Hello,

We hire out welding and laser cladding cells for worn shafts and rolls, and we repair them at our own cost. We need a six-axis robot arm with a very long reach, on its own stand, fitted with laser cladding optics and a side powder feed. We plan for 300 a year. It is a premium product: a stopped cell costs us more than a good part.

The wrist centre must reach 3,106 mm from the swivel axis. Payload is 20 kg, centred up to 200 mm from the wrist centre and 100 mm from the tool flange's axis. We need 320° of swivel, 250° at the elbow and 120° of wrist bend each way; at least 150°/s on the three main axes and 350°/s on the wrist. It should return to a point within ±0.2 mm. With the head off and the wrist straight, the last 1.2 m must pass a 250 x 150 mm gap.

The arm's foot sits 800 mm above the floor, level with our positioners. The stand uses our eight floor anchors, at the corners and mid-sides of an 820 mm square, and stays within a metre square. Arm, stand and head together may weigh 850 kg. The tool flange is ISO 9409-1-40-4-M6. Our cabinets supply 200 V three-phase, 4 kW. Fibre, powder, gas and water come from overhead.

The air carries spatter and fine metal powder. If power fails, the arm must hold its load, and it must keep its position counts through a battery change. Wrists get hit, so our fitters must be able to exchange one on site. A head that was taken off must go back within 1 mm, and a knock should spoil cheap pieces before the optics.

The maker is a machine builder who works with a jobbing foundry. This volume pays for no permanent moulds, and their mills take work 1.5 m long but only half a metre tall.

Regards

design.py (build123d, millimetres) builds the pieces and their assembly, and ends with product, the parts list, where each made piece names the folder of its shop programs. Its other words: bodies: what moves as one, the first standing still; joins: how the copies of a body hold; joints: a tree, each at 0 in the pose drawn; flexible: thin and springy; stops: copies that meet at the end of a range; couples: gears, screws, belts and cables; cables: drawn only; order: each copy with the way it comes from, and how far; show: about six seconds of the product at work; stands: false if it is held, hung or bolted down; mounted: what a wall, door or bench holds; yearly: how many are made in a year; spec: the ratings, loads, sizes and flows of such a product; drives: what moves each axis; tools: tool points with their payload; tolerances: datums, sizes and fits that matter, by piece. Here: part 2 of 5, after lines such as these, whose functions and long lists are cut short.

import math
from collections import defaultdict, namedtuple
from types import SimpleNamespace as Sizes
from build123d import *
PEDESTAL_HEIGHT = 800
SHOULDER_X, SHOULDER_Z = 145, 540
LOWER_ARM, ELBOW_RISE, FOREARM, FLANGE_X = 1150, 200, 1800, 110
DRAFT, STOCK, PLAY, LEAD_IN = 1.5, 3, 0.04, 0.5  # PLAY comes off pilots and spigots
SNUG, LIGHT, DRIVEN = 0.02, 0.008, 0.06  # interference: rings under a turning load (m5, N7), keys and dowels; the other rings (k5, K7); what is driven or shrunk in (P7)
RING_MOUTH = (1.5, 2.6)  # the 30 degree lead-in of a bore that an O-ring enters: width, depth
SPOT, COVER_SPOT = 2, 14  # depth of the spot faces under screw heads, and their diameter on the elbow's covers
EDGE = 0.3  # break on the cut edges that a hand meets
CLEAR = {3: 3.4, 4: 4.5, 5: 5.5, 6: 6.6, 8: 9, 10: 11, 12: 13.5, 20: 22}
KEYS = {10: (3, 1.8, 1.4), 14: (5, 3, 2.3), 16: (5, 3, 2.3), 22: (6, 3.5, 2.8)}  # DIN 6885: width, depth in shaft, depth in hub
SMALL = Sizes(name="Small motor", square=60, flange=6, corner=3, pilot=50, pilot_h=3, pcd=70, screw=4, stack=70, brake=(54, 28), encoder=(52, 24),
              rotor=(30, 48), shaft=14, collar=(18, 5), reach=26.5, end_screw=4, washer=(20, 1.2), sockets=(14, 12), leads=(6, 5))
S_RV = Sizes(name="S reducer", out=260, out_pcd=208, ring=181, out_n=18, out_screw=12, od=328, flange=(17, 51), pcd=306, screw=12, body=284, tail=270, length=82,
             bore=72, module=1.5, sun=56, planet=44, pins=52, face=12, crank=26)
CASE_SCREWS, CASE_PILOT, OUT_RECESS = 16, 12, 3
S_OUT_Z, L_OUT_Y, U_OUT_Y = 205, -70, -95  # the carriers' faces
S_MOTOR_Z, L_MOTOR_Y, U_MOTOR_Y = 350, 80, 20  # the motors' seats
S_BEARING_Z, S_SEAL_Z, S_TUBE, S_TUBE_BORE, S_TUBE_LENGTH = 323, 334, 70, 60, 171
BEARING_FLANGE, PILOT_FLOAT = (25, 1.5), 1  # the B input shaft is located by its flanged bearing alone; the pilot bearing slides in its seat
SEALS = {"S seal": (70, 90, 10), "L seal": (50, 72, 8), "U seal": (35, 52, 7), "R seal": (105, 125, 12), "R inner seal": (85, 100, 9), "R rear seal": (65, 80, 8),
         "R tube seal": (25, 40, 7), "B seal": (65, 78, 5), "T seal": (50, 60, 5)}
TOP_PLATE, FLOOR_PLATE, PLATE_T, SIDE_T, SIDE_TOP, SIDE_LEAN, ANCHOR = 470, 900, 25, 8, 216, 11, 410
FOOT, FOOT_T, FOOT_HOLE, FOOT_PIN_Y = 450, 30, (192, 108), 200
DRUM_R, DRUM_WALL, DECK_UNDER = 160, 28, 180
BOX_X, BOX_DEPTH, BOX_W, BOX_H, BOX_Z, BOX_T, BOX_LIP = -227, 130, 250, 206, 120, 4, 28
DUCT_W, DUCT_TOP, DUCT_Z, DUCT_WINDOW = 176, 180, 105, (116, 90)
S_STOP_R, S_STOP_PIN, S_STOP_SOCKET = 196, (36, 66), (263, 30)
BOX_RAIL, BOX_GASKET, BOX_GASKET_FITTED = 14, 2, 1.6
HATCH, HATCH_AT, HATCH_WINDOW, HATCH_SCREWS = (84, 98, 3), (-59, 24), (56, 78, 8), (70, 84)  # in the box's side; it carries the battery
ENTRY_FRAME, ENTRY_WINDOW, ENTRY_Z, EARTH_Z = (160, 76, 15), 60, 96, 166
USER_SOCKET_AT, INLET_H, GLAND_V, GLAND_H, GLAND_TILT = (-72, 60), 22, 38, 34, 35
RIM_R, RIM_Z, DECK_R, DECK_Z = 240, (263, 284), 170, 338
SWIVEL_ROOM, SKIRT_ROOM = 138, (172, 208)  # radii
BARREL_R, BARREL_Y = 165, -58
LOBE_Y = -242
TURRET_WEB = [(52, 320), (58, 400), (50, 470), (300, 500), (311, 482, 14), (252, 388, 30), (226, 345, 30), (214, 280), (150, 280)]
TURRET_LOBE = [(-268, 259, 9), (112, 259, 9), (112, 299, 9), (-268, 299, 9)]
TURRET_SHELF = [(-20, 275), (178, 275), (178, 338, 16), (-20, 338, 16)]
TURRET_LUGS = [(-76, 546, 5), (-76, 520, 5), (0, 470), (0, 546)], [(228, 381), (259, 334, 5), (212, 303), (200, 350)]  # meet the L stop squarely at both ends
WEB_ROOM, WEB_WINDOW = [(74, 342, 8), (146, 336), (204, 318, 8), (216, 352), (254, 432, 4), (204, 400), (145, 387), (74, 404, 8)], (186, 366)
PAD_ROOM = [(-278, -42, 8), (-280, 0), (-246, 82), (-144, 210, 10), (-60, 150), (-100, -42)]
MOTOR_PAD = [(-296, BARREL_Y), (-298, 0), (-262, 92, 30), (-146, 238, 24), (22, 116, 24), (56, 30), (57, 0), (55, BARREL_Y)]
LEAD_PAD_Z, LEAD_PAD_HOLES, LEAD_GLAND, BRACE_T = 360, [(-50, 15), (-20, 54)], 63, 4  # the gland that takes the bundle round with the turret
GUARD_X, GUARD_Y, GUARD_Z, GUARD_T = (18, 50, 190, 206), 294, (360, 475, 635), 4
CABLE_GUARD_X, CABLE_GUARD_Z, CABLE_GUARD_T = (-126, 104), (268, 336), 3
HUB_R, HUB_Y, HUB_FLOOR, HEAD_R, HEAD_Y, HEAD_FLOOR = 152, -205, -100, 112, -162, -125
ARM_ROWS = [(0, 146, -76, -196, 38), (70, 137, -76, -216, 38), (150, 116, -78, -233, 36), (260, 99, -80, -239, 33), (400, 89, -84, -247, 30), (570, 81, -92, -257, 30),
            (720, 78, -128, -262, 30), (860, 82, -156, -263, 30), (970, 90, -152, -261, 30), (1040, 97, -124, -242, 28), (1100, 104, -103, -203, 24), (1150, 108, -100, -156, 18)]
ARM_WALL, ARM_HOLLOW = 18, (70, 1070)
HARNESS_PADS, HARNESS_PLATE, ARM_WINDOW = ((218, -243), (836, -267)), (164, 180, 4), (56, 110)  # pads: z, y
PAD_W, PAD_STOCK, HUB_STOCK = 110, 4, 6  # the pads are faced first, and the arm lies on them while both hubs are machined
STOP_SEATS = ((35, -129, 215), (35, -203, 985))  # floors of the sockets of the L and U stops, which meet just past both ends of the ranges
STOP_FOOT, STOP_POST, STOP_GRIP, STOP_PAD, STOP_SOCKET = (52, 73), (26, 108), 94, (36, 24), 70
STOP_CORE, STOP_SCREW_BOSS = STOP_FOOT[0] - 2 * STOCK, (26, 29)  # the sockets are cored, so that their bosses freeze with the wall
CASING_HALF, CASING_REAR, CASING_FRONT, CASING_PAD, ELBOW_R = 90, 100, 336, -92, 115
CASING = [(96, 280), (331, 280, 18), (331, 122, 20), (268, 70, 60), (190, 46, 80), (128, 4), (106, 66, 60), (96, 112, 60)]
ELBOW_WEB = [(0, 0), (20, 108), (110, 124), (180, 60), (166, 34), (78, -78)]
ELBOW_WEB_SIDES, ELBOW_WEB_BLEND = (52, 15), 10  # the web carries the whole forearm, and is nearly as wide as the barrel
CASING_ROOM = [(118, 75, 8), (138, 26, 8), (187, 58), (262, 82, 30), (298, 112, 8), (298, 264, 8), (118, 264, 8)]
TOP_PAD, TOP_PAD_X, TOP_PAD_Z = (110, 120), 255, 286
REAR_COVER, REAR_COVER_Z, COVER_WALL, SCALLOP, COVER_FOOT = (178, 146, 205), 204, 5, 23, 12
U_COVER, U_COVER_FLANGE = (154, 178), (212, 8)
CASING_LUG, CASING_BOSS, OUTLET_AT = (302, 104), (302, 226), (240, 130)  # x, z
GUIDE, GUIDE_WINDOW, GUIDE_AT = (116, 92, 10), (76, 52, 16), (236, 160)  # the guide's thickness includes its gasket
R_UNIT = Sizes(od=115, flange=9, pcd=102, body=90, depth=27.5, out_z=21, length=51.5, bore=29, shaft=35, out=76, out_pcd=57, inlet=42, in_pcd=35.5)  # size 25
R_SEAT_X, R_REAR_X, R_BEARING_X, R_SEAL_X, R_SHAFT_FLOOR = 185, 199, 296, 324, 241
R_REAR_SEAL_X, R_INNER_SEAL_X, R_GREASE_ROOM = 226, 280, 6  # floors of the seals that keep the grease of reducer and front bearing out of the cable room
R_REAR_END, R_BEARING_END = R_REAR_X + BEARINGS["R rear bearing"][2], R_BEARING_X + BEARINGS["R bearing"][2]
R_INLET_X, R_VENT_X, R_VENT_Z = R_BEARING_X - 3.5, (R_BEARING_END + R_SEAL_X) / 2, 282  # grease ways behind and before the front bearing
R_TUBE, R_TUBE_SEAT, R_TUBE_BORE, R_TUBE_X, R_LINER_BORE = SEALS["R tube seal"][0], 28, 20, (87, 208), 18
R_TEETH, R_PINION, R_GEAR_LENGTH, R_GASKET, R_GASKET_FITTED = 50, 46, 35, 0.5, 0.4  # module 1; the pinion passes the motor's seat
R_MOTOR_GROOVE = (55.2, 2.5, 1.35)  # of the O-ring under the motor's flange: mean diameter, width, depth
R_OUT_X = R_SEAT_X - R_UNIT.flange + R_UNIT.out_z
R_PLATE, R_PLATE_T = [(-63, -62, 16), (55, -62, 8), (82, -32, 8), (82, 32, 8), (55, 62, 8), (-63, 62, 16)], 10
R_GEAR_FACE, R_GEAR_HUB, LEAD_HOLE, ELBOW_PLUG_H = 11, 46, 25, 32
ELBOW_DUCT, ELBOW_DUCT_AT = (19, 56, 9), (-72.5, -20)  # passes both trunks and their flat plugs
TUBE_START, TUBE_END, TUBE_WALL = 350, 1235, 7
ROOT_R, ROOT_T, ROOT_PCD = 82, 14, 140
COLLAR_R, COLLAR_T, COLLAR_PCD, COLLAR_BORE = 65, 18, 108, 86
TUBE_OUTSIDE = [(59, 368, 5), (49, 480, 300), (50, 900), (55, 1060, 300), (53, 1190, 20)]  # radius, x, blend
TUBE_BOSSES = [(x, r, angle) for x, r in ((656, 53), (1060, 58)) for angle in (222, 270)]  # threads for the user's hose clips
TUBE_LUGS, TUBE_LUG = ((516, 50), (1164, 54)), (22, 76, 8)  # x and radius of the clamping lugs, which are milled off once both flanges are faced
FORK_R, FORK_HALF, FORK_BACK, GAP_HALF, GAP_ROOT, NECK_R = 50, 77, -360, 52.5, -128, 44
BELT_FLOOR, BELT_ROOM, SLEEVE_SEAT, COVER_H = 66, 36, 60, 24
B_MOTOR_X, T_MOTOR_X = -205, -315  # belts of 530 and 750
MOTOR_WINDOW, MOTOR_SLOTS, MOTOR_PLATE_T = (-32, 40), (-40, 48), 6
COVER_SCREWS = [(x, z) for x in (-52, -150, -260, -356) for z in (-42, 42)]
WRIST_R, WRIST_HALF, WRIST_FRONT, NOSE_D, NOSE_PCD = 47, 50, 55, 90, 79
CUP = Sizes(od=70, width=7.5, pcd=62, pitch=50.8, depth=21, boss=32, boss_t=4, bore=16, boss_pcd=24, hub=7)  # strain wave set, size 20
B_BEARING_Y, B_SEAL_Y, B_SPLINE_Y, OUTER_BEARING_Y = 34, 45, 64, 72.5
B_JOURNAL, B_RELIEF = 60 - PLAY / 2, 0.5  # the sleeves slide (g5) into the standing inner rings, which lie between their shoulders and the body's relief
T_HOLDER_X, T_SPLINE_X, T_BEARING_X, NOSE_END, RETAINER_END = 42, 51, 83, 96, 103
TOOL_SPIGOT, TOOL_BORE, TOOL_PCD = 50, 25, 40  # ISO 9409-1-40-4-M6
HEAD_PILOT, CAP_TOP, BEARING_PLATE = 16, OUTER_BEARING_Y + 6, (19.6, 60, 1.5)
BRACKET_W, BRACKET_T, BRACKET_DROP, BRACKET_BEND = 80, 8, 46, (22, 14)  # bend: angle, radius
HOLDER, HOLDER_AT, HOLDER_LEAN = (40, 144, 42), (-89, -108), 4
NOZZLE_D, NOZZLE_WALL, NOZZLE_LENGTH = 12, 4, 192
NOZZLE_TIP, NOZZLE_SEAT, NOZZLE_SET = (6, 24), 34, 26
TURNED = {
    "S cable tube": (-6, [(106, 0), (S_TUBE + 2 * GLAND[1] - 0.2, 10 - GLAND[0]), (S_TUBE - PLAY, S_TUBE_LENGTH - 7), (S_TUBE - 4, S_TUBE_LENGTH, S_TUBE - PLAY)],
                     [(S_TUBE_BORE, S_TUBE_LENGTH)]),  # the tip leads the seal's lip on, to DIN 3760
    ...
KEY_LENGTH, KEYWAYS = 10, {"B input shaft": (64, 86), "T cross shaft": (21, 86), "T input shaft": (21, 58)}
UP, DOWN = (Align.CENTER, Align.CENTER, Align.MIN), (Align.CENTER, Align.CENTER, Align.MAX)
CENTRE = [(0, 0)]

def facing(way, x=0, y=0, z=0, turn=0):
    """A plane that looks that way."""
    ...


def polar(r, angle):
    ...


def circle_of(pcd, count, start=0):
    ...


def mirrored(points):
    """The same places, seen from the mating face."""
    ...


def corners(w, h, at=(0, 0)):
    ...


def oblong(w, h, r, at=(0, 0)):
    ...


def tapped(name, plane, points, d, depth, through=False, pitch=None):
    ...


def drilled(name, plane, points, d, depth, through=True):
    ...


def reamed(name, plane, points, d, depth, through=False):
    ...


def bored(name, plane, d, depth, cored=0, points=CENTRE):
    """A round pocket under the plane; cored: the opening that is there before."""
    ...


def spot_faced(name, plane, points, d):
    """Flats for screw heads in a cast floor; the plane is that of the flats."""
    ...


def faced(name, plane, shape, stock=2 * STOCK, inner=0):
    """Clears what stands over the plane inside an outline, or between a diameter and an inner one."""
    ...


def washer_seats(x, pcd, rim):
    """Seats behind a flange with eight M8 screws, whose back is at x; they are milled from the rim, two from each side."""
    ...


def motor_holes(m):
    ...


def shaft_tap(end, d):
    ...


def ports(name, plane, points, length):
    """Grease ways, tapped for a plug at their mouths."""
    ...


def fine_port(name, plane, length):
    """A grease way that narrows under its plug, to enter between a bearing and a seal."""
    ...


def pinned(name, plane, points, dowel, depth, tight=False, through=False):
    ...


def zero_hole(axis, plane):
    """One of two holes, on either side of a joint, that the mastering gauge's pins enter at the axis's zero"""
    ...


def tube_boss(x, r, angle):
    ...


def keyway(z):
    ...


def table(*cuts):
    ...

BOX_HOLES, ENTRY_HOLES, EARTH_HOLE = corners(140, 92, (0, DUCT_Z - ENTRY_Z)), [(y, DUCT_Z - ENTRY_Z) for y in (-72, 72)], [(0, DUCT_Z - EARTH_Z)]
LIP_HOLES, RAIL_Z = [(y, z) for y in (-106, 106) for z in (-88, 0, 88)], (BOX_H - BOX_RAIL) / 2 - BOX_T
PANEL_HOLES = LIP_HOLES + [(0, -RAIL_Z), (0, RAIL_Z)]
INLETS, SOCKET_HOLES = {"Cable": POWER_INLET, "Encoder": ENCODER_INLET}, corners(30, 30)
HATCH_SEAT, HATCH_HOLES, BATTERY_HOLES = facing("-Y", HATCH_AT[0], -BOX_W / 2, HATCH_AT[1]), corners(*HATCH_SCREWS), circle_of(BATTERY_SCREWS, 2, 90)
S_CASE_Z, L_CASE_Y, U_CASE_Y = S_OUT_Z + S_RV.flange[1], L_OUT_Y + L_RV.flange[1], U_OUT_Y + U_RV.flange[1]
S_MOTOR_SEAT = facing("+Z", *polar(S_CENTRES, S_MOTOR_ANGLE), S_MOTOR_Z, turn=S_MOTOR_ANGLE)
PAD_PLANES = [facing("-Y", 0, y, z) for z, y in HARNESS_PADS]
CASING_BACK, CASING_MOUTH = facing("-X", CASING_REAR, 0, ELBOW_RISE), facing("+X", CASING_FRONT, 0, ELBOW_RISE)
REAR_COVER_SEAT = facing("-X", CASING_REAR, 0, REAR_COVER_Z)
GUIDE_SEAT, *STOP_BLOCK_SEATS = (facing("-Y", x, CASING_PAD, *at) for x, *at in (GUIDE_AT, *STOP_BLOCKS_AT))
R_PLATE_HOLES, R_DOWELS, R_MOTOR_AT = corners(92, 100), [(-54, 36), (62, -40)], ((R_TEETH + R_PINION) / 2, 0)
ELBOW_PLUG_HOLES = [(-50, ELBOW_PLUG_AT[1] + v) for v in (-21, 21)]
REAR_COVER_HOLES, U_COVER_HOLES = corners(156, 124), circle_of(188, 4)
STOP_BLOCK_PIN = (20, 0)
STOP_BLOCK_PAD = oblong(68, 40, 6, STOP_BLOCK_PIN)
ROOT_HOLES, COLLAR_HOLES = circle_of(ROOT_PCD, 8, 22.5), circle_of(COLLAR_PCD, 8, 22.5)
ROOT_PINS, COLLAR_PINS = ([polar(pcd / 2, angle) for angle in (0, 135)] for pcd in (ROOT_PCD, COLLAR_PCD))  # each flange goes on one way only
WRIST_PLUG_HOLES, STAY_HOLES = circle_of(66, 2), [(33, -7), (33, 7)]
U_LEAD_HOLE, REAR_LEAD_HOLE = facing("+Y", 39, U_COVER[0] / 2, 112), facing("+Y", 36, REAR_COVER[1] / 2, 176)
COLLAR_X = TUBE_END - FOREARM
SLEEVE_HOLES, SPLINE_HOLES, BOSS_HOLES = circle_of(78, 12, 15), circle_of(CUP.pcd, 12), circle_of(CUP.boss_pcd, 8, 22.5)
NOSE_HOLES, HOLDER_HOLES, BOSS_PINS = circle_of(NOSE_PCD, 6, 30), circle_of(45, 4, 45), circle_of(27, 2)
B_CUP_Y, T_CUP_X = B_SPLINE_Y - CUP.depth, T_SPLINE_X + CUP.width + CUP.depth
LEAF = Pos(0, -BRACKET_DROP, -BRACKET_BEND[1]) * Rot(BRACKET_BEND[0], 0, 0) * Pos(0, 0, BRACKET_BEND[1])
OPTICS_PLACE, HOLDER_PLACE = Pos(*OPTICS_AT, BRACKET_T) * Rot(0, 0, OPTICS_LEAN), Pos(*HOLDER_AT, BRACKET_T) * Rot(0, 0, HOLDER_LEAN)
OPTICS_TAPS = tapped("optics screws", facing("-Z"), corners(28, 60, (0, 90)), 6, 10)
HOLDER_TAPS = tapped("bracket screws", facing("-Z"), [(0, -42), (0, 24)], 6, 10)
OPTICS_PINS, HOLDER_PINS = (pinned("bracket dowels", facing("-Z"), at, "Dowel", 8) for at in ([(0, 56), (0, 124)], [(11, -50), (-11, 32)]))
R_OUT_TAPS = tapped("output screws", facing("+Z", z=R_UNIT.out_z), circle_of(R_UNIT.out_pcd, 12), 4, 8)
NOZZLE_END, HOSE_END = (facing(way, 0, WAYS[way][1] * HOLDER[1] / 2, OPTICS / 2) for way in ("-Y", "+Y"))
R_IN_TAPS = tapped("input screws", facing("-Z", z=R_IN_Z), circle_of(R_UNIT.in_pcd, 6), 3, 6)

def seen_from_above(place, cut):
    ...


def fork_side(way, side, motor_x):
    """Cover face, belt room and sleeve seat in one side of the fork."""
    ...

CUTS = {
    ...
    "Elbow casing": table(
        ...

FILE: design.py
        bored("R reducer seat", facing("-X", R_SEAT_X, 0, ELBOW_RISE), R_UNIT.body, R_OUT_X - R_SEAT_X, 80),
        bored("R rear bearing seat", facing("-X", R_OUT_X, 0, ELBOW_RISE), R_UNIT.body - DRIVEN, R_REAR_END - R_OUT_X, 80),
        bored("R rear seal seat", facing("-X", R_REAR_END, 0, ELBOW_RISE), SEALS["R rear seal"][1], R_REAR_SEAL_X - R_REAR_END, 72),
        faced("harness duct", CASING_BACK.offset(-34), oblong(*ELBOW_DUCT, ELBOW_DUCT_AT), 34),
        tapped("R reducer screws", facing("-X", R_SEAT_X, 0, ELBOW_RISE), circle_of(R_UNIT.pcd, 12), 4, 13),
        tapped("R plate screws", CASING_BACK, R_PLATE_HOLES, 6, 12),
        pinned("R plate dowels", CASING_BACK, R_DOWELS, "Dowel", 8, True),
        tapped("rear cover screws", REAR_COVER_SEAT, REAR_COVER_HOLES, 6, 16),
        faced("mouth", CASING_MOUTH, oblong(170, 170, 10)),
        bored("R bearing seat", CASING_MOUTH, 125 - DRIVEN, CASING_FRONT - R_BEARING_X, 92),
        bored("R bearing grease room", facing("+X", R_BEARING_X, 0, ELBOW_RISE), 116, R_GREASE_ROOM, 92),
        bored("R inner seal seat", facing("+X", R_BEARING_X - R_GREASE_ROOM, 0, ELBOW_RISE), SEALS["R inner seal"][1], R_BEARING_X - R_GREASE_ROOM - R_INNER_SEAL_X, 92),
        *fine_port("R bearing grease", facing("+Y", R_INLET_X, CASING_HALF, ELBOW_RISE), 33),
        *fine_port("R bearing vent", facing("+Z", R_VENT_X, 0, R_VENT_Z), 21),
        faced("top pad", facing("+Z", TOP_PAD_X, 0, TOP_PAD_Z), oblong(130, 140, 10)),
        tapped("equipment threads", facing("+Z", TOP_PAD_X, 0, TOP_PAD_Z), corners(70, 80), 8, 12),
        bored("user outlet", facing("+Y", OUTLET_AT[0], CASING_HALF, OUTLET_AT[1]), 29, 11),
        tapped("outlet screws", facing("+Y", OUTLET_AT[0], CASING_HALF, OUTLET_AT[1]), SOCKET_HOLES, 3, 10, True),
        zero_hole("U", facing("-X", -ELBOW_R, -38)),
        zero_hole("R", facing("-Y", CASING_BOSS[0], CASING_PAD - STOCK, CASING_BOSS[1])),
        *ports("R grease", facing("+Y", 113, CASING_HALF, ELBOW_RISE), CENTRE, 15),
        *ports("R drain", facing("+Z", 165, 0, CASING[0][1]), CENTRE, 24),
        *ports("U grease", facing("-X", -ELBOW_R, -16), CENTRE, 29)),
    "Rear cover": table(faced("rim", facing("-Z"), oblong(200, 170, 10), STOCK), drilled("screws", facing("-Z"), REAR_COVER_HOLES, CLEAR[6], COVER_FOOT),
                        spot_faced("screw heads", facing("+Z", z=COVER_FOOT - SPOT), REAR_COVER_HOLES, COVER_SPOT), drilled("lead hole", REAR_LEAD_HOLE, CENTRE, LEAD_HOLE, 12)),
    "U motor cover": table(faced("rim", facing("-Z"), oblong(230, 230, 10), STOCK), drilled("screws", facing("-Z"), U_COVER_HOLES, CLEAR[6], U_COVER_FLANGE[1]),
                           spot_faced("screw heads", facing("+Z", z=U_COVER_FLANGE[1] - SPOT), U_COVER_HOLES, COVER_SPOT), drilled("lead hole", U_LEAD_HOLE, CENTRE, LEAD_HOLE, 12)),
    "R motor plate": table(
        bored("motor seat", facing("+Z", z=R_PLATE_T), SMALL.pilot, R_PLATE_T + 0.5, 46, [R_MOTOR_AT]),
        bored("tube seat", facing("+Z", z=R_PLATE_T), R_TUBE_SEAT, R_PLATE_T + 0.5, R_TUBE_SEAT - 4),
        drilled("screws", facing("+Z", z=R_PLATE_T), R_PLATE_HOLES, CLEAR[6], R_PLATE_T),
        pinned("dowels", facing("+Z", z=R_PLATE_T), R_DOWELS, "Dowel", R_PLATE_T, through=True),
        tapped("motor screws", facing("+Z", *R_MOTOR_AT, R_PLATE_T), motor_holes(SMALL), 4, R_PLATE_T, True),
        faced("O-ring groove", facing("+Z", *R_MOTOR_AT, R_PLATE_T - R_MOTOR_GROOVE[2]), sum(R_MOTOR_GROOVE[:2]), R_MOTOR_GROOVE[2], inner=R_MOTOR_GROOVE[0] - R_MOTOR_GROOVE[1]),
        tapped("stay screws", facing("+Z", z=R_PLATE_T, turn=90), STAY_HOLES, 3, 6),
        tapped("connector screws", facing("+Z", z=R_PLATE_T), ELBOW_PLUG_HOLES, 4, R_PLATE_T, True)),
    "R gear": table(drilled("screws", facing("+Z", z=R_GEAR_LENGTH), R_IN_TAPS.points, CLEAR[3], R_GEAR_LENGTH)),
    "R shaft": table(drilled("reducer screws", facing("-Z", z=R_OUT_X), R_OUT_TAPS.points, CLEAR[4], R_SHAFT_FLOOR - R_OUT_X),
                     pinned("dowels", facing("+Z", z=TUBE_START), ROOT_PINS, "Dowel", 7, True),
                     zero_hole("R", facing("-X", -ROOT_R, 0, TUBE_START - 6)),
                     tapped("tube screws", facing("+Z", z=TUBE_START), ROOT_HOLES, 8, 12, True)),
    "Forearm tube": table(
        faced("root face", facing("-X", TUBE_START), oblong(2 * ROOT_R - 2, 2 * ROOT_R - 2, 10)),
        drilled("root screws", facing("-X", TUBE_START), ROOT_HOLES, CLEAR[8], ROOT_T + 4),
        *washer_seats(TUBE_START + ROOT_T, ROOT_PCD, ROOT_R),
        drilled("lug holes", facing("+Z", z=TUBE_LUG[2] / 2), [(x, side * (TUBE_LUG[1] - 10)) for x, _ in TUBE_LUGS for side in (-1, 1)], 7, TUBE_LUG[2]),
        *[faced(f"lug {way} {x}", facing(way, x).offset(r), oblong(TUBE_LUG[0] + 14, 22, 9), TUBE_LUG[1] + 1 - r) for x, r in TUBE_LUGS for way in ("+Y", "-Y")],
        pinned("root dowels", facing("-X", TUBE_START), mirrored(ROOT_PINS), "Dowel", 8),
        pinned("collar dowels", facing("+X", TUBE_END), COLLAR_PINS, "Dowel", 8, True),
        *[tapped(f"clip thread {k}", tube_boss(*at), CENTRE, 4, 6) for k, at in enumerate(TUBE_BOSSES, 1)],
        faced("collar face", facing("+X", TUBE_END), oblong(2 * COLLAR_R + 2, 2 * COLLAR_R + 2, 10)),
        tapped("collar screws", facing("+X", TUBE_END), COLLAR_HOLES, 8, 19)),
    "Wrist fork": table(
        *fork_side("+Y", "B", B_MOTOR_X), *fork_side("-Y", "T", T_MOTOR_X),
        faced("collar face", facing("-X", COLLAR_X), oblong(2 * COLLAR_R + 2, 2 * COLLAR_R + 2, 10)),
        drilled("collar screws", facing("-X", COLLAR_X), COLLAR_HOLES, CLEAR[8], COLLAR_T + 4),
        pinned("collar dowels", facing("-X", COLLAR_X), mirrored(COLLAR_PINS), "Dowel", 8),
        tapped("connector screws", facing("-X", COLLAR_X), WRIST_PLUG_HOLES, 3, 8),
        tapped("stay screws", facing("-X", COLLAR_X, turn=90), STAY_HOLES, 3, 6),
        zero_hole("B", facing("+Z", -30, 62, FORK_R - 1)),
        *washer_seats(COLLAR_X + COLLAR_T, COLLAR_PCD, COLLAR_R)),
    "Side cover": table(faced("rim", facing("-Z"), oblong(490, 120, 10, (FORK_BACK / 2, 0)), STOCK), drilled("screws", facing("-Z"), COVER_SCREWS, CLEAR[4], 9, False),
                        bored("screw heads", facing("+Z", z=COVER_H), 9, COVER_H - 7, points=COVER_SCREWS)),
    "Wrist motor plate": table(bored("motor seat", facing("-Z"), SMALL.pilot, MOTOR_PLATE_T + 0.5, 46), tapped("motor screws", facing("-Z"), motor_holes(SMALL), 4, MOTOR_PLATE_T, True)),
    "B sleeve": table(drilled("screws", facing("+Z", z=BELT_FLOOR), SLEEVE_HOLES, CLEAR[3], 6), tapped("spline screws", facing("+Z", z=B_SPLINE_Y), SPLINE_HOLES, 3, 6)),
    **{name: table(shaft_tap(TURNED[name][1][-1][1], 4), *map(keyway, places)) for name, places in KEYWAYS.items()},
    "T sleeve": table(drilled("screws", facing("+Z", z=BELT_FLOOR), SLEEVE_HOLES, CLEAR[3], 6)),
    "B bearing cap": table(drilled("screws", facing("+Z", z=75), SPLINE_HOLES, CLEAR[3], 3.5), bored("screw heads", facing("+Z", z=CAP_TOP), 7, CAP_TOP - 75, points=SPLINE_HOLES),
                           tapped("plate screws", facing("+Z", z=CAP_TOP), circle_of(51, 4, 15), 3, CAP_TOP - OUTER_BEARING_Y, True)),
    "Wrist body": table(
        faced("T side", facing("-Y", y=-WRIST_HALF), oblong(130, 120, 10)),
        bored("T side bearing seat", facing("-Y", y=-WRIST_HALF), 78 - SNUG, WRIST_HALF - B_BEARING_Y, 38),
        bored("T side relief", facing("-Y", y=-B_BEARING_Y), 73, B_RELIEF, 38),
        faced("B side", facing("+Y", y=WRIST_HALF), oblong(130, 120, 10)),
        bored("cup room", facing("+Y", y=WRIST_HALF), 60, WRIST_HALF - B_CUP_Y - 2),
        faced("cup face", facing("+Y", y=B_CUP_Y), 60, 2, inner=CUP.bore - PLAY),
        faced("B side bearing seat", facing("+Y", y=B_BEARING_Y), 78 - SNUG, WRIST_HALF - B_BEARING_Y, inner=36),
        faced("B side relief", facing("+Y", y=B_BEARING_Y - B_RELIEF), 73, B_RELIEF, inner=36),
        faced("B grease room", facing("+Y", y=B_BEARING_Y - 10), 61, 10 - B_RELIEF, inner=36),
        bored("pilot bearing seat", facing("+Y", y=B_CUP_Y + 2), 13 + PLAY / 4, 8 + PILOT_FLOAT),
        tapped("cup screws", facing("+Y", y=B_CUP_Y), BOSS_HOLES, 5, 14),
        pinned("cup dowels", facing("+Y", y=B_CUP_Y), BOSS_PINS, "Small dowel", 6.5, True),
        *[cut for name, way in (("grease", "+Z"), ("drain", "-Z")) for room, y, length in (("B", 28, 19), ("mitre", -10, 30))
          for cut in ports(f"{room} {name}", facing(way, y=y).offset(WRIST_R), CENTRE, length)],
        zero_hole("B", facing("+Z", 24, 10, WRIST_R)),
        faced("front", facing("+X", WRIST_FRONT), oblong(130, 120, 10)),
        bored("spline seat", facing("+X", WRIST_FRONT), CUP.od, WRIST_FRONT - T_HOLDER_X, 30),
        bored("holder seat", facing("+X", T_HOLDER_X), 36, 36, 30),
        tapped("holder screws", facing("+X", T_HOLDER_X), HOLDER_HOLES, 3, 7),
        tapped("nose screws", facing("+X", WRIST_FRONT), NOSE_HOLES, 4, 9)),
    "T bearing holder": table(drilled("screws", facing("+Z", z=T_HOLDER_X + 4), HOLDER_HOLES, CLEAR[3], 4)),
    "Wrist nose": table(drilled("screws", facing("-Z", z=WRIST_FRONT), NOSE_HOLES, CLEAR[4], NOSE_END - WRIST_FRONT), tapped("spline screws", facing("-Z", z=T_SPLINE_X + CUP.width), SPLINE_HOLES, 3, 8),
                        *[cut for name, way in (("grease", "+X"), ("drain", "-X")) for cut in ports(f"T {name}", facing(way, z=75).offset(NOSE_D / 2), CENTRE, 19)],
                        zero_hole("T", facing("+X", NOSE_D / 2, 0, 89))),
    "Seal retainer": table(drilled("screws", facing("+Z", z=RETAINER_END), NOSE_HOLES, CLEAR[4], RETAINER_END - NOSE_END),
                           bored("screw heads", facing("+Z", z=RETAINER_END), 8, 4.5, points=NOSE_HOLES)),
    "Clamp ring": table(drilled("screws", facing("+Z", z=T_BEARING_X), BOSS_HOLES, CLEAR[4], 3.5)),
    "Tool flange": table(tapped("tool screws", facing("+Z", z=FLANGE_X), circle_of(TOOL_PCD, 4, 45), 6, 7.5), reamed("pin hole", facing("+Z", z=FLANGE_X), [(0, TOOL_PCD / 2)], 6, 7),
                         tapped("cup screws", facing("-Z", z=T_BEARING_X + 0.1), BOSS_HOLES, 4, 9.5)),
    "Head bracket": table(
        drilled("flange screws", facing("+Z", z=BRACKET_T), circle_of(TOOL_PCD, 4, 45), CLEAR[6], BRACKET_T),
        reamed("pin hole", facing("+Z", z=BRACKET_T), [(0, TOOL_PCD / 2)], 6 - SNUG, BRACKET_T, True),
        reamed("pilot hole", facing("+Z", z=BRACKET_T), CENTRE, HEAD_PILOT, BRACKET_T, True),
        pinned("head dowels", Plane(LEAF).offset(BRACKET_T), seen_from_above(OPTICS_PLACE, OPTICS_PINS) + seen_from_above(HOLDER_PLACE, HOLDER_PINS), "Dowel", BRACKET_T, True, True),
        drilled("head screws", Plane(LEAF).offset(BRACKET_T), seen_from_above(OPTICS_PLACE, OPTICS_TAPS) + seen_from_above(HOLDER_PLACE, HOLDER_TAPS), CLEAR[6], BRACKET_T)),
    "Nozzle holder": table(
        HOLDER_TAPS, HOLDER_PINS,
        bored("nozzle seat", NOZZLE_END, NOZZLE_D + 0.1, NOZZLE_SEAT),
        drilled("powder way", NOZZLE_END, CENTRE, 8, 76, False),
        drilled("powder inlet", HOSE_END, CENTRE, 8, 76, False),
        tapped("hose port", HOSE_END, CENTRE, 10, 10, pitch=1),
        tapped("set screw", facing("+Z", 0, 12 - HOLDER[1] / 2, HOLDER[2]), CENTRE, 6, 13.5, True),
        tapped("blade screws", facing("-X", -HOLDER[0] / 2, -HOLDER[1] / 2, HOLDER[2] / 2), [(8, 11), (22, 11)], 4, 9)),
}
# The milled faces whose rims lie open, and are broken
BROKEN = {"Pedestal top": ("mounting face",), "Lower arm": ("lower pad", "upper pad", "hub face", "head face"),
          "Elbow casing": ("side pads", "U case face", "U motor face", "mouth", "top pad"), "Side cover": ("rim",),
          "Turret": ("barrel face", "L motor face"), "Forearm tube": ("collar face",), "Wrist fork": ("collar face", "B cover face", "T cover face")}


# ---- Modelling helpers; those that make solids work on the BuildPart that is open
def outline(points, plane=Plane.XY):
    """A face through corners (u, v) or (u, v, radius)."""
    area = sum(a[0] * b[1] - a[1] * b[0] for a, b in zip(points, [*points[1:], points[0]]))
    with BuildSketch() as sketch:
        Polygon(*[p[:2] for p in (points if area > 0 else points[::-1])], align=None)
        for p in points:
            if len(p) > 2:
                fillet(sketch.vertices().sort_by_distance((p[0], p[1], 0))[0], p[2])
    return plane * sketch.face()


def prism(points, plane, depth, mode=Mode.ADD, taper=0):
    return extrude(outline(points, plane), amount=depth, dir=plane.z_dir, taper=taper, mode=mode)


def spin(points, plane=Plane.XY, mode=Mode.ADD):
    """Revolves corners (radius, height) about the plane's normal."""
    return revolve(outline(points, Plane(plane.origin, x_dir=plane.x_dir, z_dir=-plane.y_dir)), axis=Axis(plane.origin, plane.z_dir), mode=mode)


def slab(points, plane, above, below, edge=0):
    """A cast block: the outline lies on the parting and is drafted to both sides, with rounded outer edges."""
    other = Plane(plane.origin, x_dir=plane.x_dir, z_dir=-plane.z_dir)
    with BuildPart() as block:
        for side, shape, depth in ((plane, points, above), (other, [(p[0], -p[1], *p[2:]) for p in points], below)):
            if depth:
                prism(shape, side, depth, taper=DRAFT)
                if edge:
                    fillet(block.faces().sort_by(Axis(side.origin, side.z_dir))[-1].edges(), edge)
    return block.part


def holes(plane, points, d, depth):
    with Locations(*[plane.location * Pos(*p) for p in points]):
        Cylinder(d / 2, depth, align=DOWN, mode=Mode.SUBTRACT)


def is_seat(cut):
    return cut.kind in ("bore", "ring") and cut.name.endswith("seat")


def mouth(cut):
    """Width and depth of a seat's lead-in. The rear R bearing is led in by the reducer's seat."""
    return RING_MOUTH if cut.name.endswith(("case seat", "O-ring seat")) else (DRIVEN / 2, DRIVEN / 2) if cut.name == "R rear bearing seat" else (LEAD_IN, LEAD_IN)


def before_reaming(d):
    return round(d - (0.5 if d > 13 else 0.2), 1)

def machine(*cuts):
    for c in cuts:
        if is_seat(c):
            boss, (wide, deep) = c.cored / 2 * (c.kind == "ring"), mouth(c)
            spin([(boss, 0), (c.d / 2 + wide, 0), (c.d / 2, -deep), (c.d / 2, -c.depth), (boss, -c.depth)], Plane(c.plane.location * Pos(*c.points[0])), Mode.SUBTRACT)
        elif c.kind == "face":
            prism(c.points, c.plane.offset(-c.depth), c.depth, Mode.SUBTRACT)
        elif c.kind == "slot":
            with BuildSketch() as slot:
                SlotOverall(KEY_LENGTH, c.d)
            extrude(c.plane * slot.face(), amount=-c.depth, mode=Mode.SUBTRACT)
        elif c.kind == "sink":
            for p in c.points:
                spin([(0, 0), (c.d / 2, 0), (c.d / 2, -c.depth), (0, -c.depth - 0.3 * c.d)], Plane(c.plane.location * Pos(*p)), Mode.SUBTRACT)
        elif c.kind == "ring":
            spin([(c.cored / 2, 0), (c.d / 2, 0), (c.d / 2, -c.depth), (c.cored / 2, -c.depth)], c.plane, Mode.SUBTRACT)
        else:
            holes(c.plane, c.points, c.d, c.depth)
            if c.kind == "tap" and not c.through:  # the tap drill goes on under the thread
                holes(c.plane, c.points, round(c.d - c.pitch, 1), c.depth + 2 * c.pitch)
            if c.kind == "ream" and not c.through:
                holes(c.plane, c.points, before_reaming(c.d), c.depth + 1)


def machined(name):
    machine(*CUTS.get(name, {}).values())


def rims(piece, plane):
    """The outermost outline of a piece's faces in that plane that runs round its origin; if none does, those of all its pads."""
    wires = [f.outer_wire() for f in piece.faces().filter_by(plane) if abs(plane.to_local_coords(f.center()).Z) < 0.001]
    wires = [w for w in wires if not any(Face(other).is_inside(w @ 0) for other in wires if other is not w)]
    return [w for w in wires if Face(w).is_inside(plane.origin)] or wires


def break_edges(piece, *planes):
    for plane in planes:
        chamfer([e for rim in rims(piece.part, plane) for e in rim.edges()], EDGE)


def stepped(start, outside, inside=()):
    """The section of a turned piece from its steps (diameter, up to z), with a lead-in on each outer corner."""
    def side(steps):
        begins = [start, *[s[1] for s in steps]]
        return list(dict.fromkeys(p for (d, end, *cone), begin in zip(steps, begins) for p in (((cone or [d])[0] / 2, begin), (d / 2, end))))
    sharp = side(outside) + side(inside or [(0, outside[-1][1])])[::-1]
    section = []
    for a, b, c in zip([sharp[-1], *sharp], sharp, [*sharp[1:], sharp[0]]):
        back, on = Vector(a) - Vector(b), Vector(c) - Vector(b)
        size = LEAD_IN if min(back.length, on.length) > 2.6 else 0.3
        section += [tuple(Vector(b) + way.normalized() * size)[:2] for way in (back, on)] if b[0] and on.cross(back).Z > 0 and on.get_angle(back) < 135 else [b]
    return section


def teeth(module, count, plane=Plane.XY, addendum=1):
    """The face of a 20 degree involute gear, thinned by a twentieth of the module; a tooth lies on +x."""
    pitch_r = module * count / 2
    base_r, tip_r, root_r = pitch_r * math.cos(math.radians(20)), pitch_r + addendum * module, pitch_r - 1.25 * module
    involute = lambda r: math.degrees(math.tan(math.acos(min(base_r / r, 1))) - math.acos(min(base_r / r, 1)))
    half = lambda r: 90 / count - math.degrees(0.025 * module / pitch_r) + involute(pitch_r) - involute(r)
    radii, edges = (root_r, pitch_r, tip_r), []
    for k in range(count):
        at = 360 * k / count
        rise, fall = [polar(r, at - half(r)) for r in radii], [polar(r, at + half(r)) for r in radii[::-1]]
        edges += [Edge.make_three_point_arc(*rise), Edge.make_line(rise[-1], fall[0]), Edge.make_three_point_arc(*fall),
                  Edge.make_line(fall[-1], polar(root_r, at + 360 / count - half(root_r)))]
    return plane * Face(Wire(edges))


def keyed_bore(d, start, end):
    width, _, depth = KEYS[d]
    holes(facing("+Z", z=end), CENTRE, d, end - start)
    prism(corners(d / 2 + depth, width, (d / 4 + depth / 2, 0)), facing("+Z", z=start), end - start, Mode.SUBTRACT)


def folded(path, t, plane, length):
    """Sheet bent at right angles along a centre line, with an inside radius of one thickness."""
    line = [Vector(p) for p in path]
    ways = [(b - a).normalized() for a, b in zip(line, line[1:])]
    left = [Vector(-w.Y, w.X) * t / 2 for w in ways]
    sides = [[tuple(line[0] + left[0] * s)[:2],
              *[(*tuple(line[k] + (left[k - 1] + left[k]) * s)[:2], t if ways[k - 1].cross(ways[k]).Z * s > 0 else 2 * t) for k in range(1, len(ways))],
              tuple(line[-1] + left[-1] * s)[:2]] for s in (1, -1)]
    prism(sides[0] + sides[1][::-1], plane, length)


# ---- Castings: a blank with its machining stock, the rooms that cores leave, then the machining
SIDEWAYS, ALONG, CAST_RIM = facing("-Y"), facing("+X"), facing("+Z", z=-STOCK)


def cast_piece(name, blank, rooms=()):
    with BuildPart() as piece:
        add(blank)
        for room in rooms:
            add(room, mode=Mode.SUBTRACT)
        machined(name)
        break_edges(piece, *[c.plane.offset(-c.depth) for c in CUTS[name].values() if c.name in BROKEN.get(name, ())])
    return piece.part


def base_blank():
    floor, top = facing("+Z", z=-STOCK), S_OUT_Z + OUT_RECESS + STOCK
    with BuildPart() as base:
        add(slab(oblong(FOOT, FOOT, 36), floor, FOOT_T + STOCK, 0, 4))
        spin([(0, FOOT_T), (DRUM_R + 14, FOOT_T), (DRUM_R + 5, FOOT_T + 8, 12), (DRUM_R, top), (0, top)])
        add(slab(oblong(150, DUCT_W, 14, (BOX_X + 70, 0)), floor, DUCT_TOP + STOCK, 0, 6))  # cable duct
        for angle in (45, 135, 225, 315):  # ribs from the drum to the foot's corners
            rib = facing("+Z", turn=angle)
            loft([outline(oblong(64, 26, 9, (DRUM_R + 8, 0)), rib.offset(FOOT_T - 1)), outline(oblong(24, 16, 6, (DRUM_R + 3, 0)), rib.offset(170))])
            fillet(base.edges(Select.NEW), 3)
    return base.part


def base_rooms():
    with BuildPart() as room:
        spin([(0, -2 * STOCK), (DRUM_R + 5 - DRUM_WALL, -2 * STOCK), (DRUM_R - DRUM_WALL, DECK_UNDER - SPOT, 12), (0, DECK_UNDER - SPOT)])
        prism(oblong(*DUCT_WINDOW, 15), facing("+X", BOX_X - 10, 0, DUCT_Z), 140)
    return [room.part]


def make_base():
    return cast_piece("Base", base_blank(), base_rooms())


def turret_blank():
    shoulder = facing("+Y", SHOULDER_X, 0, SHOULDER_Z)
    with BuildPart() as pad:
        add(slab(corners(400, 96, (-120, 310)), SIDEWAYS, 70, 240))
        prism(MOTOR_PAD, facing("+Z", z=250), 120, Mode.INTERSECT)
        fillet([e for e in pad.edges() if e.bounding_box().min.Z > DECK_Z and abs(e.center().Y) > 1], 6)
    with BuildPart() as turret:
        spin([(0, S_CASE_Z - 7), (S_RV.od / 2 + 2, S_CASE_Z - STOCK), (S_RV.od / 2 + 4, S_CASE_Z + 4), (RIM_R, RIM_Z[0], 4), (RIM_R, RIM_Z[1], 4), (224, 287, 8), (DECK_R, DECK_Z - 4, 30), (0, DECK_Z + 2)],
             facing("+Z", turn=180))
        add(slab(TURRET_WEB, SIDEWAYS, 52, 72, 9))
        fillet(turret.edges(Select.NEW), 7)
        spin([(0, BARREL_Y - STOCK), (BARREL_R - 2, BARREL_Y - STOCK), (BARREL_R, 0), (BARREL_R - 1, 28, 40), (130, L_MOTOR_Y + STOCK), (0, L_MOTOR_Y + STOCK)], shoulder)
        add(slab(TURRET_LOBE, SIDEWAYS, STOCK - LOBE_Y, 10))
        add(slab(TURRET_SHELF, SIDEWAYS, 10, 150, 9))
        for lug, width in zip(TURRET_LUGS, (50, 40)):
            add(slab(lug, SIDEWAYS, width, 3))
            fillet(turret.edges(Select.NEW), 2)
        add(pad.part)
        with Locations(*[(*at, LEAD_PAD_Z) for at in LEAD_PAD_HOLES]):
            Cylinder(6.5, 8, align=DOWN)
    return turret.part


def turret_rooms():
    with BuildPart() as swivel:
        spin([(0, 240), (SWIVEL_ROOM, 240), (SWIVEL_ROOM, S_BEARING_Z - 1, 4), (38, S_BEARING_Z - 1), (38, 364), (0, 364)])
        spin([(0, -58), (42, -58, 4), (42, 20), (0, 20)], S_MOTOR_SEAT)
        relief = [(-98, -93), (-63, -93), (-63, -80), (-75, -79)]  # under the stop lug, where no cutter reaches
        prism(relief + [(x, -y) for x, y in relief[::-1]], S_MOTOR_SEAT.offset(-2), 20)
    with BuildPart() as shoulder:
        spin([(0, -70), (144, -70), (144, L_CASE_Y - STOCK), (121, L_CASE_Y - STOCK), (121, 52, 4), (0, 52)], facing("+Y", SHOULDER_X, 0, SHOULDER_Z))
    with BuildPart() as web:
        prism(WEB_ROOM, SIDEWAYS.offset(-56), 94)
        spin([(0, -60), (159, -60), (159, L_CASE_Y + 10), (0, L_CASE_Y + 10)], facing("+Y", SHOULDER_X, 0, SHOULDER_Z), Mode.SUBTRACT)  # wall round the reducer's flange
        spin([(0, 40), (22, 40), (22, 90), (0, 90)], facing("+Y", WEB_WINDOW[0], 0, WEB_WINDOW[1]))
    with BuildPart() as skirt:
        inner, outer = SKIRT_ROOM
        spin([(inner, 240), (outer, 240), (outer, 282, 4), (inner, 311, 4)])
        prism(PAD_ROOM, facing("+Z", z=240), 82)
        spin([(0, 230), (inner, 230), (inner, 330), (0, 330)], mode=Mode.SUBTRACT)
        prism(corners(80, S_STOP_PIN[0] + 28, (S_STOP_R, 0)), facing("+Z", z=230), 100, Mode.SUBTRACT)  # the stop pin's rib
        holes(S_MOTOR_SEAT, CENTRE, 116, 76)
    return [swivel.part, shoulder.part, web.part, skirt.part]


def make_turret():
    return cast_piece("Turret", turret_blank(), turret_rooms())


def arm_row(z):
    """The lower arm's sizes at a height, on curves through the rows that never overshoot them."""
    rates = [[(v - u) / (b[0] - a[0]) for u, v in zip(a, b)] for a, b in zip(ARM_ROWS, ARM_ROWS[1:])]
    slopes = [rates[0], *([2 * p * q / (p + q) if p * q > 0 else 0 for p, q in zip(a, b)] for a, b in zip(rates, rates[1:])), rates[-1]]
    k = max(i for i, row in enumerate(ARM_ROWS[:-1]) if row[0] <= z)
    h = ARM_ROWS[k + 1][0] - ARM_ROWS[k][0]
    t = (z - ARM_ROWS[k][0]) / h
    return [(1 + 2 * t) * (1 - t) ** 2 * a + t * (1 - t) ** 2 * h * p + t * t * (3 - 2 * t) * b + t * t * (t - 1) * h * q
            for a, b, p, q in zip(ARM_ROWS[k], ARM_ROWS[k + 1], slopes[k], slopes[k + 1])][1:]


def arm_sections(start, end, count, wall=0):
    sections = []
    for k in range(count):
        z = start + (end - start) * k / (count - 1)
        half, inner, outer, r = arm_row(z)
        half, inner, outer, r = half - wall, inner - wall, outer + wall, r - wall
        lean = half * math.tan(math.radians(DRAFT))
        sections.append(outline([(0, outer), (half, outer + lean, r), (half, inner - lean, r), (0, inner), (-half, inner - lean, r), (-half, outer + lean, r)], facing("+Z", z=z)))
    return sections


def lower_arm_blank():
    with BuildPart() as arm:
        loft(arm_sections(0, LOWER_ARM, 24))
        for z, r, inner, outer, edge in ((0, HUB_R, L_OUT_Y, HUB_Y, 34), (LOWER_ARM, HEAD_R, U_OUT_Y, HEAD_Y, 14)):
            with BuildPart(mode=Mode.PRIVATE) as hub:
                spin([(0, inner + 10), (r, inner + 10), (r, outer + 4, edge), (0, outer)], facing("+Y", z=z, turn=90 if z == 0 else -90))
                prism([(-160, -300), (160, -300), (160, inner + 2), (0, inner + HUB_STOCK - 0.5), (-160, inner + 2)], facing("+Z", z=z - 160), 320, Mode.INTERSECT)
            add(hub.part)
            fillet(arm.edges(Select.NEW), 4)
        for z, y in HARNESS_PADS:
            add(slab(oblong(30, HARNESS_PLATE[1] + 6, 3, (y + 15 - PAD_STOCK, z)), ALONG, PAD_W / 2, PAD_W / 2))
    return arm.part


def lower_arm_rooms():
    with BuildPart() as hollow:
        loft(arm_sections(*ARM_HOLLOW, 18, ARM_WALL))
        for z, r in ((0, HUB_R - 17), (LOWER_ARM, HEAD_R - 3)):  # walls round the two screw pockets
            holes(facing("+Y", z=z), CENTRE, 2 * r, 300)
        for seat in STOP_SEATS:  # bosses round the stop posts and their screws
            holes(facing("+Y", *seat), CENTRE, *STOP_SCREW_BOSS)
            holes(facing("+Y", *seat).offset(STOP_SOCKET), CENTRE, STOP_FOOT[0] + 30, STOP_SOCKET + 8)
        for plane in PAD_PLANES:
            prism(oblong(*ARM_WINDOW, 20), plane.offset(-45), 46 + PAD_STOCK)
    with BuildPart() as hub:
        spin([(0, -HUB_FLOOR), (112, -HUB_FLOOR, 8), (120, 250), (0, 250)], facing("-Y", turn=-90))
    with BuildPart() as head:
        spin([(0, -HEAD_FLOOR), (84, -HEAD_FLOOR, 8), (96, 262), (0, 262)], facing("-Y", z=LOWER_ARM, turn=90))
    with BuildPart() as socket:
        spin([(0, STOCK), (STOP_CORE / 2, STOCK, 4), (STOP_CORE / 2, STOP_SOCKET), (0, STOP_SOCKET)])
    return [hollow.part, hub.part, head.part, *[facing("+Y", *seat) * socket.part for seat in STOP_SEATS]]


def make_lower_arm():
    return cast_piece("Lower arm", lower_arm_blank(), lower_arm_rooms())


def elbow_casing_blank():
    with BuildPart() as casing:
        add(slab(CASING, SIDEWAYS, CASING_HALF, CASING_HALF))
        sides = casing.faces().sort_by(Axis.Y)
        fillet([e for f in (sides[0], sides[-1]) for e in f.edges() if e.center().X > 135], 14)
        add(slab(ELBOW_WEB, SIDEWAYS, *ELBOW_WEB_SIDES))
        fillet(casing.edges(Select.NEW), ELBOW_WEB_BLEND)
        spin([(0, U_CASE_Y - STOCK), (ELBOW_R - 1.5, U_CASE_Y - STOCK), (ELBOW_R, 0), (ELBOW_R - 1, U_MOTOR_Y + STOCK), (0, U_MOTOR_Y + STOCK)], facing("+Y", turn=180))
        fillet(casing.edges(Select.NEW), 3)
        spin([(0, 320), (77, 320), (77, CASING_FRONT + STOCK), (0, CASING_FRONT + 5)], facing("+X", z=ELBOW_RISE))
        add(slab(oblong(TOP_PAD[0], 20, 3, (TOP_PAD_X, TOP_PAD_Z - 6)), SIDEWAYS, TOP_PAD[1] / 2, TOP_PAD[1] / 2))
        add(slab(oblong(30, 34, 8, CASING_LUG), SIDEWAYS, 24, 24, 4))
        add(slab(oblong(20, 18, 4, (R_VENT_X - 1, R_VENT_Z - 9)), SIDEWAYS, 11, 11, 2))  # boss of the vent plug
        spin([(0, -3), (11, -3), (10, STOCK, 1), (0, STOCK)], facing("-Y", CASING_BOSS[0], CASING_PAD, CASING_BOSS[1]))
        prism(oblong(GUIDE[0] + 4, GUIDE[1] + 4, 12), GUIDE_SEAT.offset(-3), 3 + STOCK, taper=10)
        for seat in STOP_BLOCK_SEATS:
            prism(STOP_BLOCK_PAD, seat.offset(-3), 3 + STOCK, taper=10)
        spin([(0, U_CASE_Y - STOCK), (90, U_CASE_Y - STOCK), (88, -5, 4), (0, -5)], facing("+Y"), Mode.SUBTRACT)  # room of the crank gears
    return casing.part


def elbow_casing_rooms():
    with BuildPart() as room:
        add(slab(CASING_ROOM, SIDEWAYS, CASING_HALF - 10, CASING_HALF - 10))
        prism(corners(200, 170, (0, 6)), CASING_BACK.offset(-32), 32, Mode.SUBTRACT)  # the back wall
        holes(CASING_BACK, CENTRE, 138, 105)  # the reducer's boss
        holes(CASING_BACK, CENTRE, 116, R_REAR_SEAL_X + 4 - CASING_REAR)  # the rear bearing's and its seal's
        spin([(0, R_INNER_SEAL_X - 4), (59, R_INNER_SEAL_X - 4), (73, R_BEARING_X - R_GREASE_ROOM), (73, CASING_FRONT), (0, CASING_FRONT)], facing("+X", z=ELBOW_RISE, turn=90), Mode.SUBTRACT)  # the front ones'
        holes(facing("+Y", R_INLET_X, CASING_HALF, ELBOW_RISE), CENTRE, 20, 30)  # round the grease way
        for seat in STOP_BLOCK_SEATS:  # bosses for the stop blocks' screws and dowels
            prism(oblong(68, 30, 12, STOP_BLOCK_PIN), seat.offset(-29), 29, Mode.SUBTRACT)
        prism(oblong(*ELBOW_DUCT, ELBOW_DUCT_AT), CASING_BACK.offset(-130), 100)
        spin([(0, 90), (54, 90), (54, R_SEAT_X - STOCK), (40, R_SEAT_X - STOCK), (40, R_REAR_END - STOCK), (36, R_REAR_END - STOCK), (36, 260), (46, 260),
              (46, R_BEARING_X + STOCK), (58, R_BEARING_X + STOCK), (58, 345), (0, 345)], facing("+X", z=ELBOW_RISE))
        prism(oblong(*GUIDE_WINDOW), GUIDE_SEAT.offset(-20), 28)
    return [room.part]


def make_elbow_casing():
    return cast_piece("Elbow casing", elbow_casing_blank(), elbow_casing_rooms())


def rear_cover_blank(wall=0):
    """The cover's outside, or with a wall taken off, its room."""
    w, h, length = REAR_COVER
    with BuildPart() as shell:
        add(slab(oblong(w - 2 * wall, h - 2 * wall, 15), CAST_RIM, length + STOCK - wall, 0, 9 - wall))
        with Locations(*[(x, y, -STOCK if wall else COVER_FOOT) for x, y in corners(w, h)]):  # scallops that let a key reach the screws
            Cone(SCALLOP + wall, SCALLOP + wall + 6, length + STOCK, align=UP, mode=Mode.SUBTRACT)
    return shell.part


def make_rear_cover():
    return cast_piece("Rear cover", rear_cover_blank(), [rear_cover_blank(COVER_WALL)])


def u_motor_cover_blank():
    (w, length), (flange, t) = U_COVER, U_COVER_FLANGE
    with BuildPart() as cover:
        add(slab(oblong(w, w, 24), CAST_RIM, length + STOCK, 0, 12))
        spin([(0, -STOCK), (flange / 2, -STOCK), (flange / 2 - 0.5, t, 2), (0, t)])
        fillet(cover.edges(Select.NEW), 3)
    return cover.part


def u_motor_cover_room():
    w, length = U_COVER
    return slab(oblong(w - 2 * COVER_WALL, w - 2 * COVER_WALL, 19), CAST_RIM, length + STOCK - COVER_WALL, 0, 7)


def make_u_motor_cover():
    return cast_piece("U motor cover", u_motor_cover_blank(), [u_motor_cover_room()])


def forearm_tube_blank():
    with BuildPart() as tube:
        spin([(0, TUBE_START - 8), (ROOT_R - 2 - STOCK, TUBE_START - STOCK), (ROOT_R, TUBE_START + 2), (ROOT_R, TUBE_START + ROOT_T + 2, 2), *TUBE_OUTSIDE,
              (COLLAR_R, TUBE_END - 28, 6), (COLLAR_R, TUBE_END + STOCK), (0, TUBE_END + 8)], ALONG)
        for angle in range(0, 360, 90):  # gussets at the root
            rib = facing("+X", turn=angle)
            loft([outline([(40, -13), (ROOT_R - 2, -6, 4), (ROOT_R - 2, 6, 4), (40, 13)], rib.offset(TUBE_START + ROOT_T)),
                  outline([(30, -9), (47, -6, 4), (47, 6, 4), (30, 9)], rib.offset(485))])
            fillet(tube.edges(Select.NEW), 2)
        for x, _ in TUBE_LUGS:
            add(slab(oblong(TUBE_LUG[0], 2 * TUBE_LUG[1], 6, (x, 0)), Plane.XY, TUBE_LUG[2] / 2, TUBE_LUG[2] / 2))
        for at in TUBE_BOSSES:
            spin([(0, -9), (18, -9), (6, 0), (0, 0)], tube_boss(*at))
    return tube.part


def forearm_tube_rooms():
    with BuildPart() as bore:
        spin([(0, TUBE_START - 8), (39, TUBE_START - 8), (39, TUBE_START + 12), (49, 385, 10), *[(r - TUBE_WALL, x) for r, x, *_ in TUBE_OUTSIDE[1:]],
              (COLLAR_BORE / 2, TUBE_END - 28), (COLLAR_BORE / 2, TUBE_END + 8), (0, TUBE_END + 8)], ALONG)
    return [bore.part]


def make_forearm_tube():
    return cast_piece("Forearm tube", forearm_tube_blank(), forearm_tube_rooms())


def fork_outline(r, plane):
    """The round-ended outline of the fork and its covers."""
    with BuildSketch() as sketch:
        with Locations((FORK_BACK / 2, 0)):
            SlotCenterToCenter(-FORK_BACK, 2 * r)
    return plane * sketch.face()


def wrist_fork_blank():
    with BuildPart() as fork:
        for way in ("-Y", "+Y"):
            extrude(fork_outline(FORK_R, facing(way)), amount=FORK_HALF + STOCK, taper=DRAFT)
            extrude(fork_outline(BELT_ROOM - STOCK, facing(way).offset(FORK_HALF + STOCK)), amount=BELT_FLOOR - FORK_HALF, taper=5, mode=Mode.SUBTRACT)
        spin([(0, COLLAR_X - 5), (COLLAR_R, COLLAR_X - STOCK), (COLLAR_R, COLLAR_X + COLLAR_T + 2, 2), (NECK_R, COLLAR_X + COLLAR_T + 3, 3),
              (NECK_R, -425, 80), (47, -385), (30, -370), (0, -370)], facing("+X", turn=90))
        for y, z in corners(*polar(2 * NECK_R + 28, 40)):  # flutes along the neck
            spin([(0, COLLAR_X + 24), (22, COLLAR_X + 26, 12), (22, -436, 60), (10, -410), (0, -409)], facing("+X", 0, y, z, turn=math.copysign(90, z)), Mode.SUBTRACT)
    return fork.part


def wrist_fork_rooms():
    with BuildPart() as bay:
        prism([(-394, -42, 38), (-138, -42, 8), (-138, 42, 8), (-394, 42, 38)], SIDEWAYS.offset(8 - BELT_FLOOR), 2 * (BELT_FLOOR - 8))
        spin([(0, COLLAR_X - 10), (28, COLLAR_X - 10), (28, -370), (0, -370)], ALONG)
        for x in (B_MOTOR_X, T_MOTOR_X):
            prism(oblong(MOTOR_WINDOW[1] - MOTOR_WINDOW[0], 65, 5, (x + sum(MOTOR_WINDOW) / 2, 0)), SIDEWAYS.offset(-84), 168)
    with BuildPart() as gap:
        prism(oblong(220, 2 * GAP_HALF, 30, (GAP_ROOT + 110, 0)), facing("+Z", z=-54), 108)
        spin(corners(CUP.od / 2 - STOCK, 168, ((CUP.od / 2 - STOCK) / 2, 0)), SIDEWAYS)
        for way in ("+Z", "-Z"):  # the cheeks are scooped behind the wrist body
            loft([outline(oblong(70, 2 * GAP_HALF - 4, 30, (-84, 0)), facing(way).offset(18)), outline(oblong(96, 2 * GAP_HALF + 26, 44, (-84, 0)), facing(way).offset(54))])
    return [bay.part, gap.part]


def make_wrist_fork():
    return cast_piece("Wrist fork", wrist_fork_blank(), wrist_fork_rooms())


def side_cover_blank():
    with BuildPart() as cover:
        extrude(fork_outline(FORK_R - 1.5, CAST_RIM), amount=STOCK + 9, taper=DRAFT)
        extrude(cover.faces().sort_by(Axis.Z)[-1], amount=COVER_H - 9, taper=42)
        fillet(cover.faces().sort_by(Axis.Z)[-1].edges(), 6)
    return cover.part


def side_cover_room():
    with BuildPart() as room:
        extrude(fork_outline(BELT_ROOM + 1, CAST_RIM), amount=STOCK + COVER_H - 4, taper=16)
        fillet(room.faces().sort_by(Axis.Z)[-1].edges(), 3)
    return room.part


def make_side_cover():
    return cast_piece("Side cover", side_cover_blank(), [side_cover_room()])


def wrist_body_blank():
    with BuildPart() as body:
        add(slab([(-WRIST_R, -WRIST_R, WRIST_R - 1), (WRIST_FRONT + 4, -WRIST_R), (WRIST_FRONT + 4, WRIST_R), (-WRIST_R, WRIST_R, WRIST_R - 1)], SIDEWAYS, WRIST_HALF + STOCK, WRIST_HALF + STOCK))
        spin([(0, -60), (74, -60), (74, 20), (46, 60), (0, 60)], facing("+X", turn=90), Mode.INTERSECT)  # tapers toward the nose
    return body.part


def wrist_body_rooms():
    with BuildPart() as room:
        spin([(0, -20), (19, -20, 6), (19, WRIST_HALF + 6), (0, WRIST_HALF + 6)], SIDEWAYS)
        spin([(0, 0), (15, 0), (15, WRIST_FRONT + 8), (0, WRIST_FRONT + 8)], ALONG)
    return [room.part]


def make_wrist_body():
    return cast_piece("Wrist body", wrist_body_blank(), wrist_body_rooms())


# ---- Plate and sheet
SIDE_SLANT = (PEDESTAL_HEIGHT - 2 * PLATE_T - SIDE_T * math.sin(math.radians(SIDE_LEAN))) / math.cos(math.radians(SIDE_LEAN))
SIDE_FOOT = SIDE_TOP + SIDE_SLANT * math.sin(math.radians(SIDE_LEAN))
BOX_HALF = [(BOX_T / 2 - BOX_DEPTH, BOX_W / 2 - BOX_LIP), (BOX_T / 2 - BOX_DEPTH, (BOX_W - BOX_T) / 2), (-BOX_T / 2, (BOX_W - BOX_T) / 2)]
BOX_FOLDS = BOX_HALF + [(x, -y) for x, y in BOX_HALF[::-1]]
GUARD_FOLDS = [(GUARD_X[0], L_MOTOR_Y + GUARD_T / 2), (GUARD_X[1], L_MOTOR_Y + GUARD_T / 2), (GUARD_X[1], GUARD_Y), (GUARD_X[3], GUARD_Y)]
CABLE_GUARD_FOLDS = [*[(LOBE_Y - CABLE_GUARD_T / 2, z) for z in CABLE_GUARD_Z], (LOBE_Y + 50, CABLE_GUARD_Z[1])]


def plate(name, shape, t, rounds=(), windows=(), broken=()):
    """A flat piece: rounds are (points, diameter), windows are outlines, broken the heights at which its outer edge is broken."""
    with BuildPart() as piece:
        prism(shape, Plane.XY, t)
        for points, d in rounds:
            holes(facing("+Z", z=t), points, d, t)
        for window in windows:
            prism(window, Plane.XY, t, Mode.SUBTRACT)
        machined(name)
        break_edges(piece, *[Plane.XY.offset(z) for z in broken])
    return piece.part


def make_pedestal_foot():
    with BuildPart() as foot:
        add(plate("Pedestal foot", oblong(FLOOR_PLATE, FLOOR_PLATE, 30), PLATE_T, [(corners(2 * ANCHOR, 2 * ANCHOR) + circle_of(2 * ANCHOR, 4), 38)], [oblong(560, 560, 60)]))
        chamfer(foot.faces().filter_by(Plane.XY).edges(), EDGE)
    return foot.part


def make_pedestal_side(name="Pedestal side"):
    return plate(name, [(-SIDE_FOOT, 0), (SIDE_FOOT, 0), (SIDE_TOP, SIDE_SLANT), (-SIDE_TOP, SIDE_SLANT)], SIDE_T, broken=[SIDE_T])


def make_pedestal_back():
    return make_pedestal_side("Pedestal back")


def make_pedestal_top():
    return plate("Pedestal top", oblong(TOP_PLATE, TOP_PLATE, 15), PLATE_T, [(CENTRE, 200)], broken=(0, PLATE_T))


def make_connector_box():
    height = BOX_H - 2 * BOX_T
    wall = facing("-X", -BOX_T, 0, DUCT_Z - BOX_Z)
    with BuildPart() as box:
        folded(BOX_FOLDS, BOX_T, facing("+Z", z=-height / 2), height)
        holes(wall, [(0, DUCT_Z - ENTRY_Z)], ENTRY_WINDOW, BOX_T)
        holes(wall, BOX_HOLES + ENTRY_HOLES + EARTH_HOLE, 7, BOX_T)
        prism(oblong(*HATCH_WINDOW), HATCH_SEAT, -BOX_T, Mode.SUBTRACT)
        machined("Connector box")
    return box.part


def make_box_lid():
    return plate("Box lid", oblong(BOX_DEPTH, BOX_W, 2 * BOX_T), BOX_T)


def make_box_floor():
    return plate("Box floor", oblong(BOX_DEPTH, BOX_W, 2 * BOX_T), BOX_T)


def make_box_rail():
    return plate("Box rail", corners(BOX_W - 2 * BOX_LIP - 1, BOX_RAIL), BOX_T)  # the welds fill the half millimetre at each end


def make_box_gasket():
    return plate("Box gasket", oblong(BOX_W - 4 * BOX_T, BOX_H, 3), BOX_GASKET, [(PANEL_HOLES, 5.5)], [oblong(BOX_W - 2 * BOX_LIP, 2 * RAIL_Z - BOX_RAIL, 2)])


def make_connector_plate():
    return plate("Connector plate", oblong(BOX_W - 4, BOX_H, 5), BOX_T, [(PANEL_HOLES, 5.5), ([(-USER_SOCKET_AT[0], USER_SOCKET_AT[1])], 29)],
                 [oblong(36, inlet.length - 8, 2, inlet.at) for inlet in INLETS.values()])


def make_battery_hatch():
    return plate("Battery hatch", oblong(*HATCH[:2], 4), HATCH[2], [(HATCH_HOLES, 5)])


def make_hatch_gasket():
    return plate("Hatch gasket", oblong(*HATCH[:2], 4), BOX_GASKET, [(HATCH_HOLES, 5)], [oblong(*HATCH_WINDOW)])
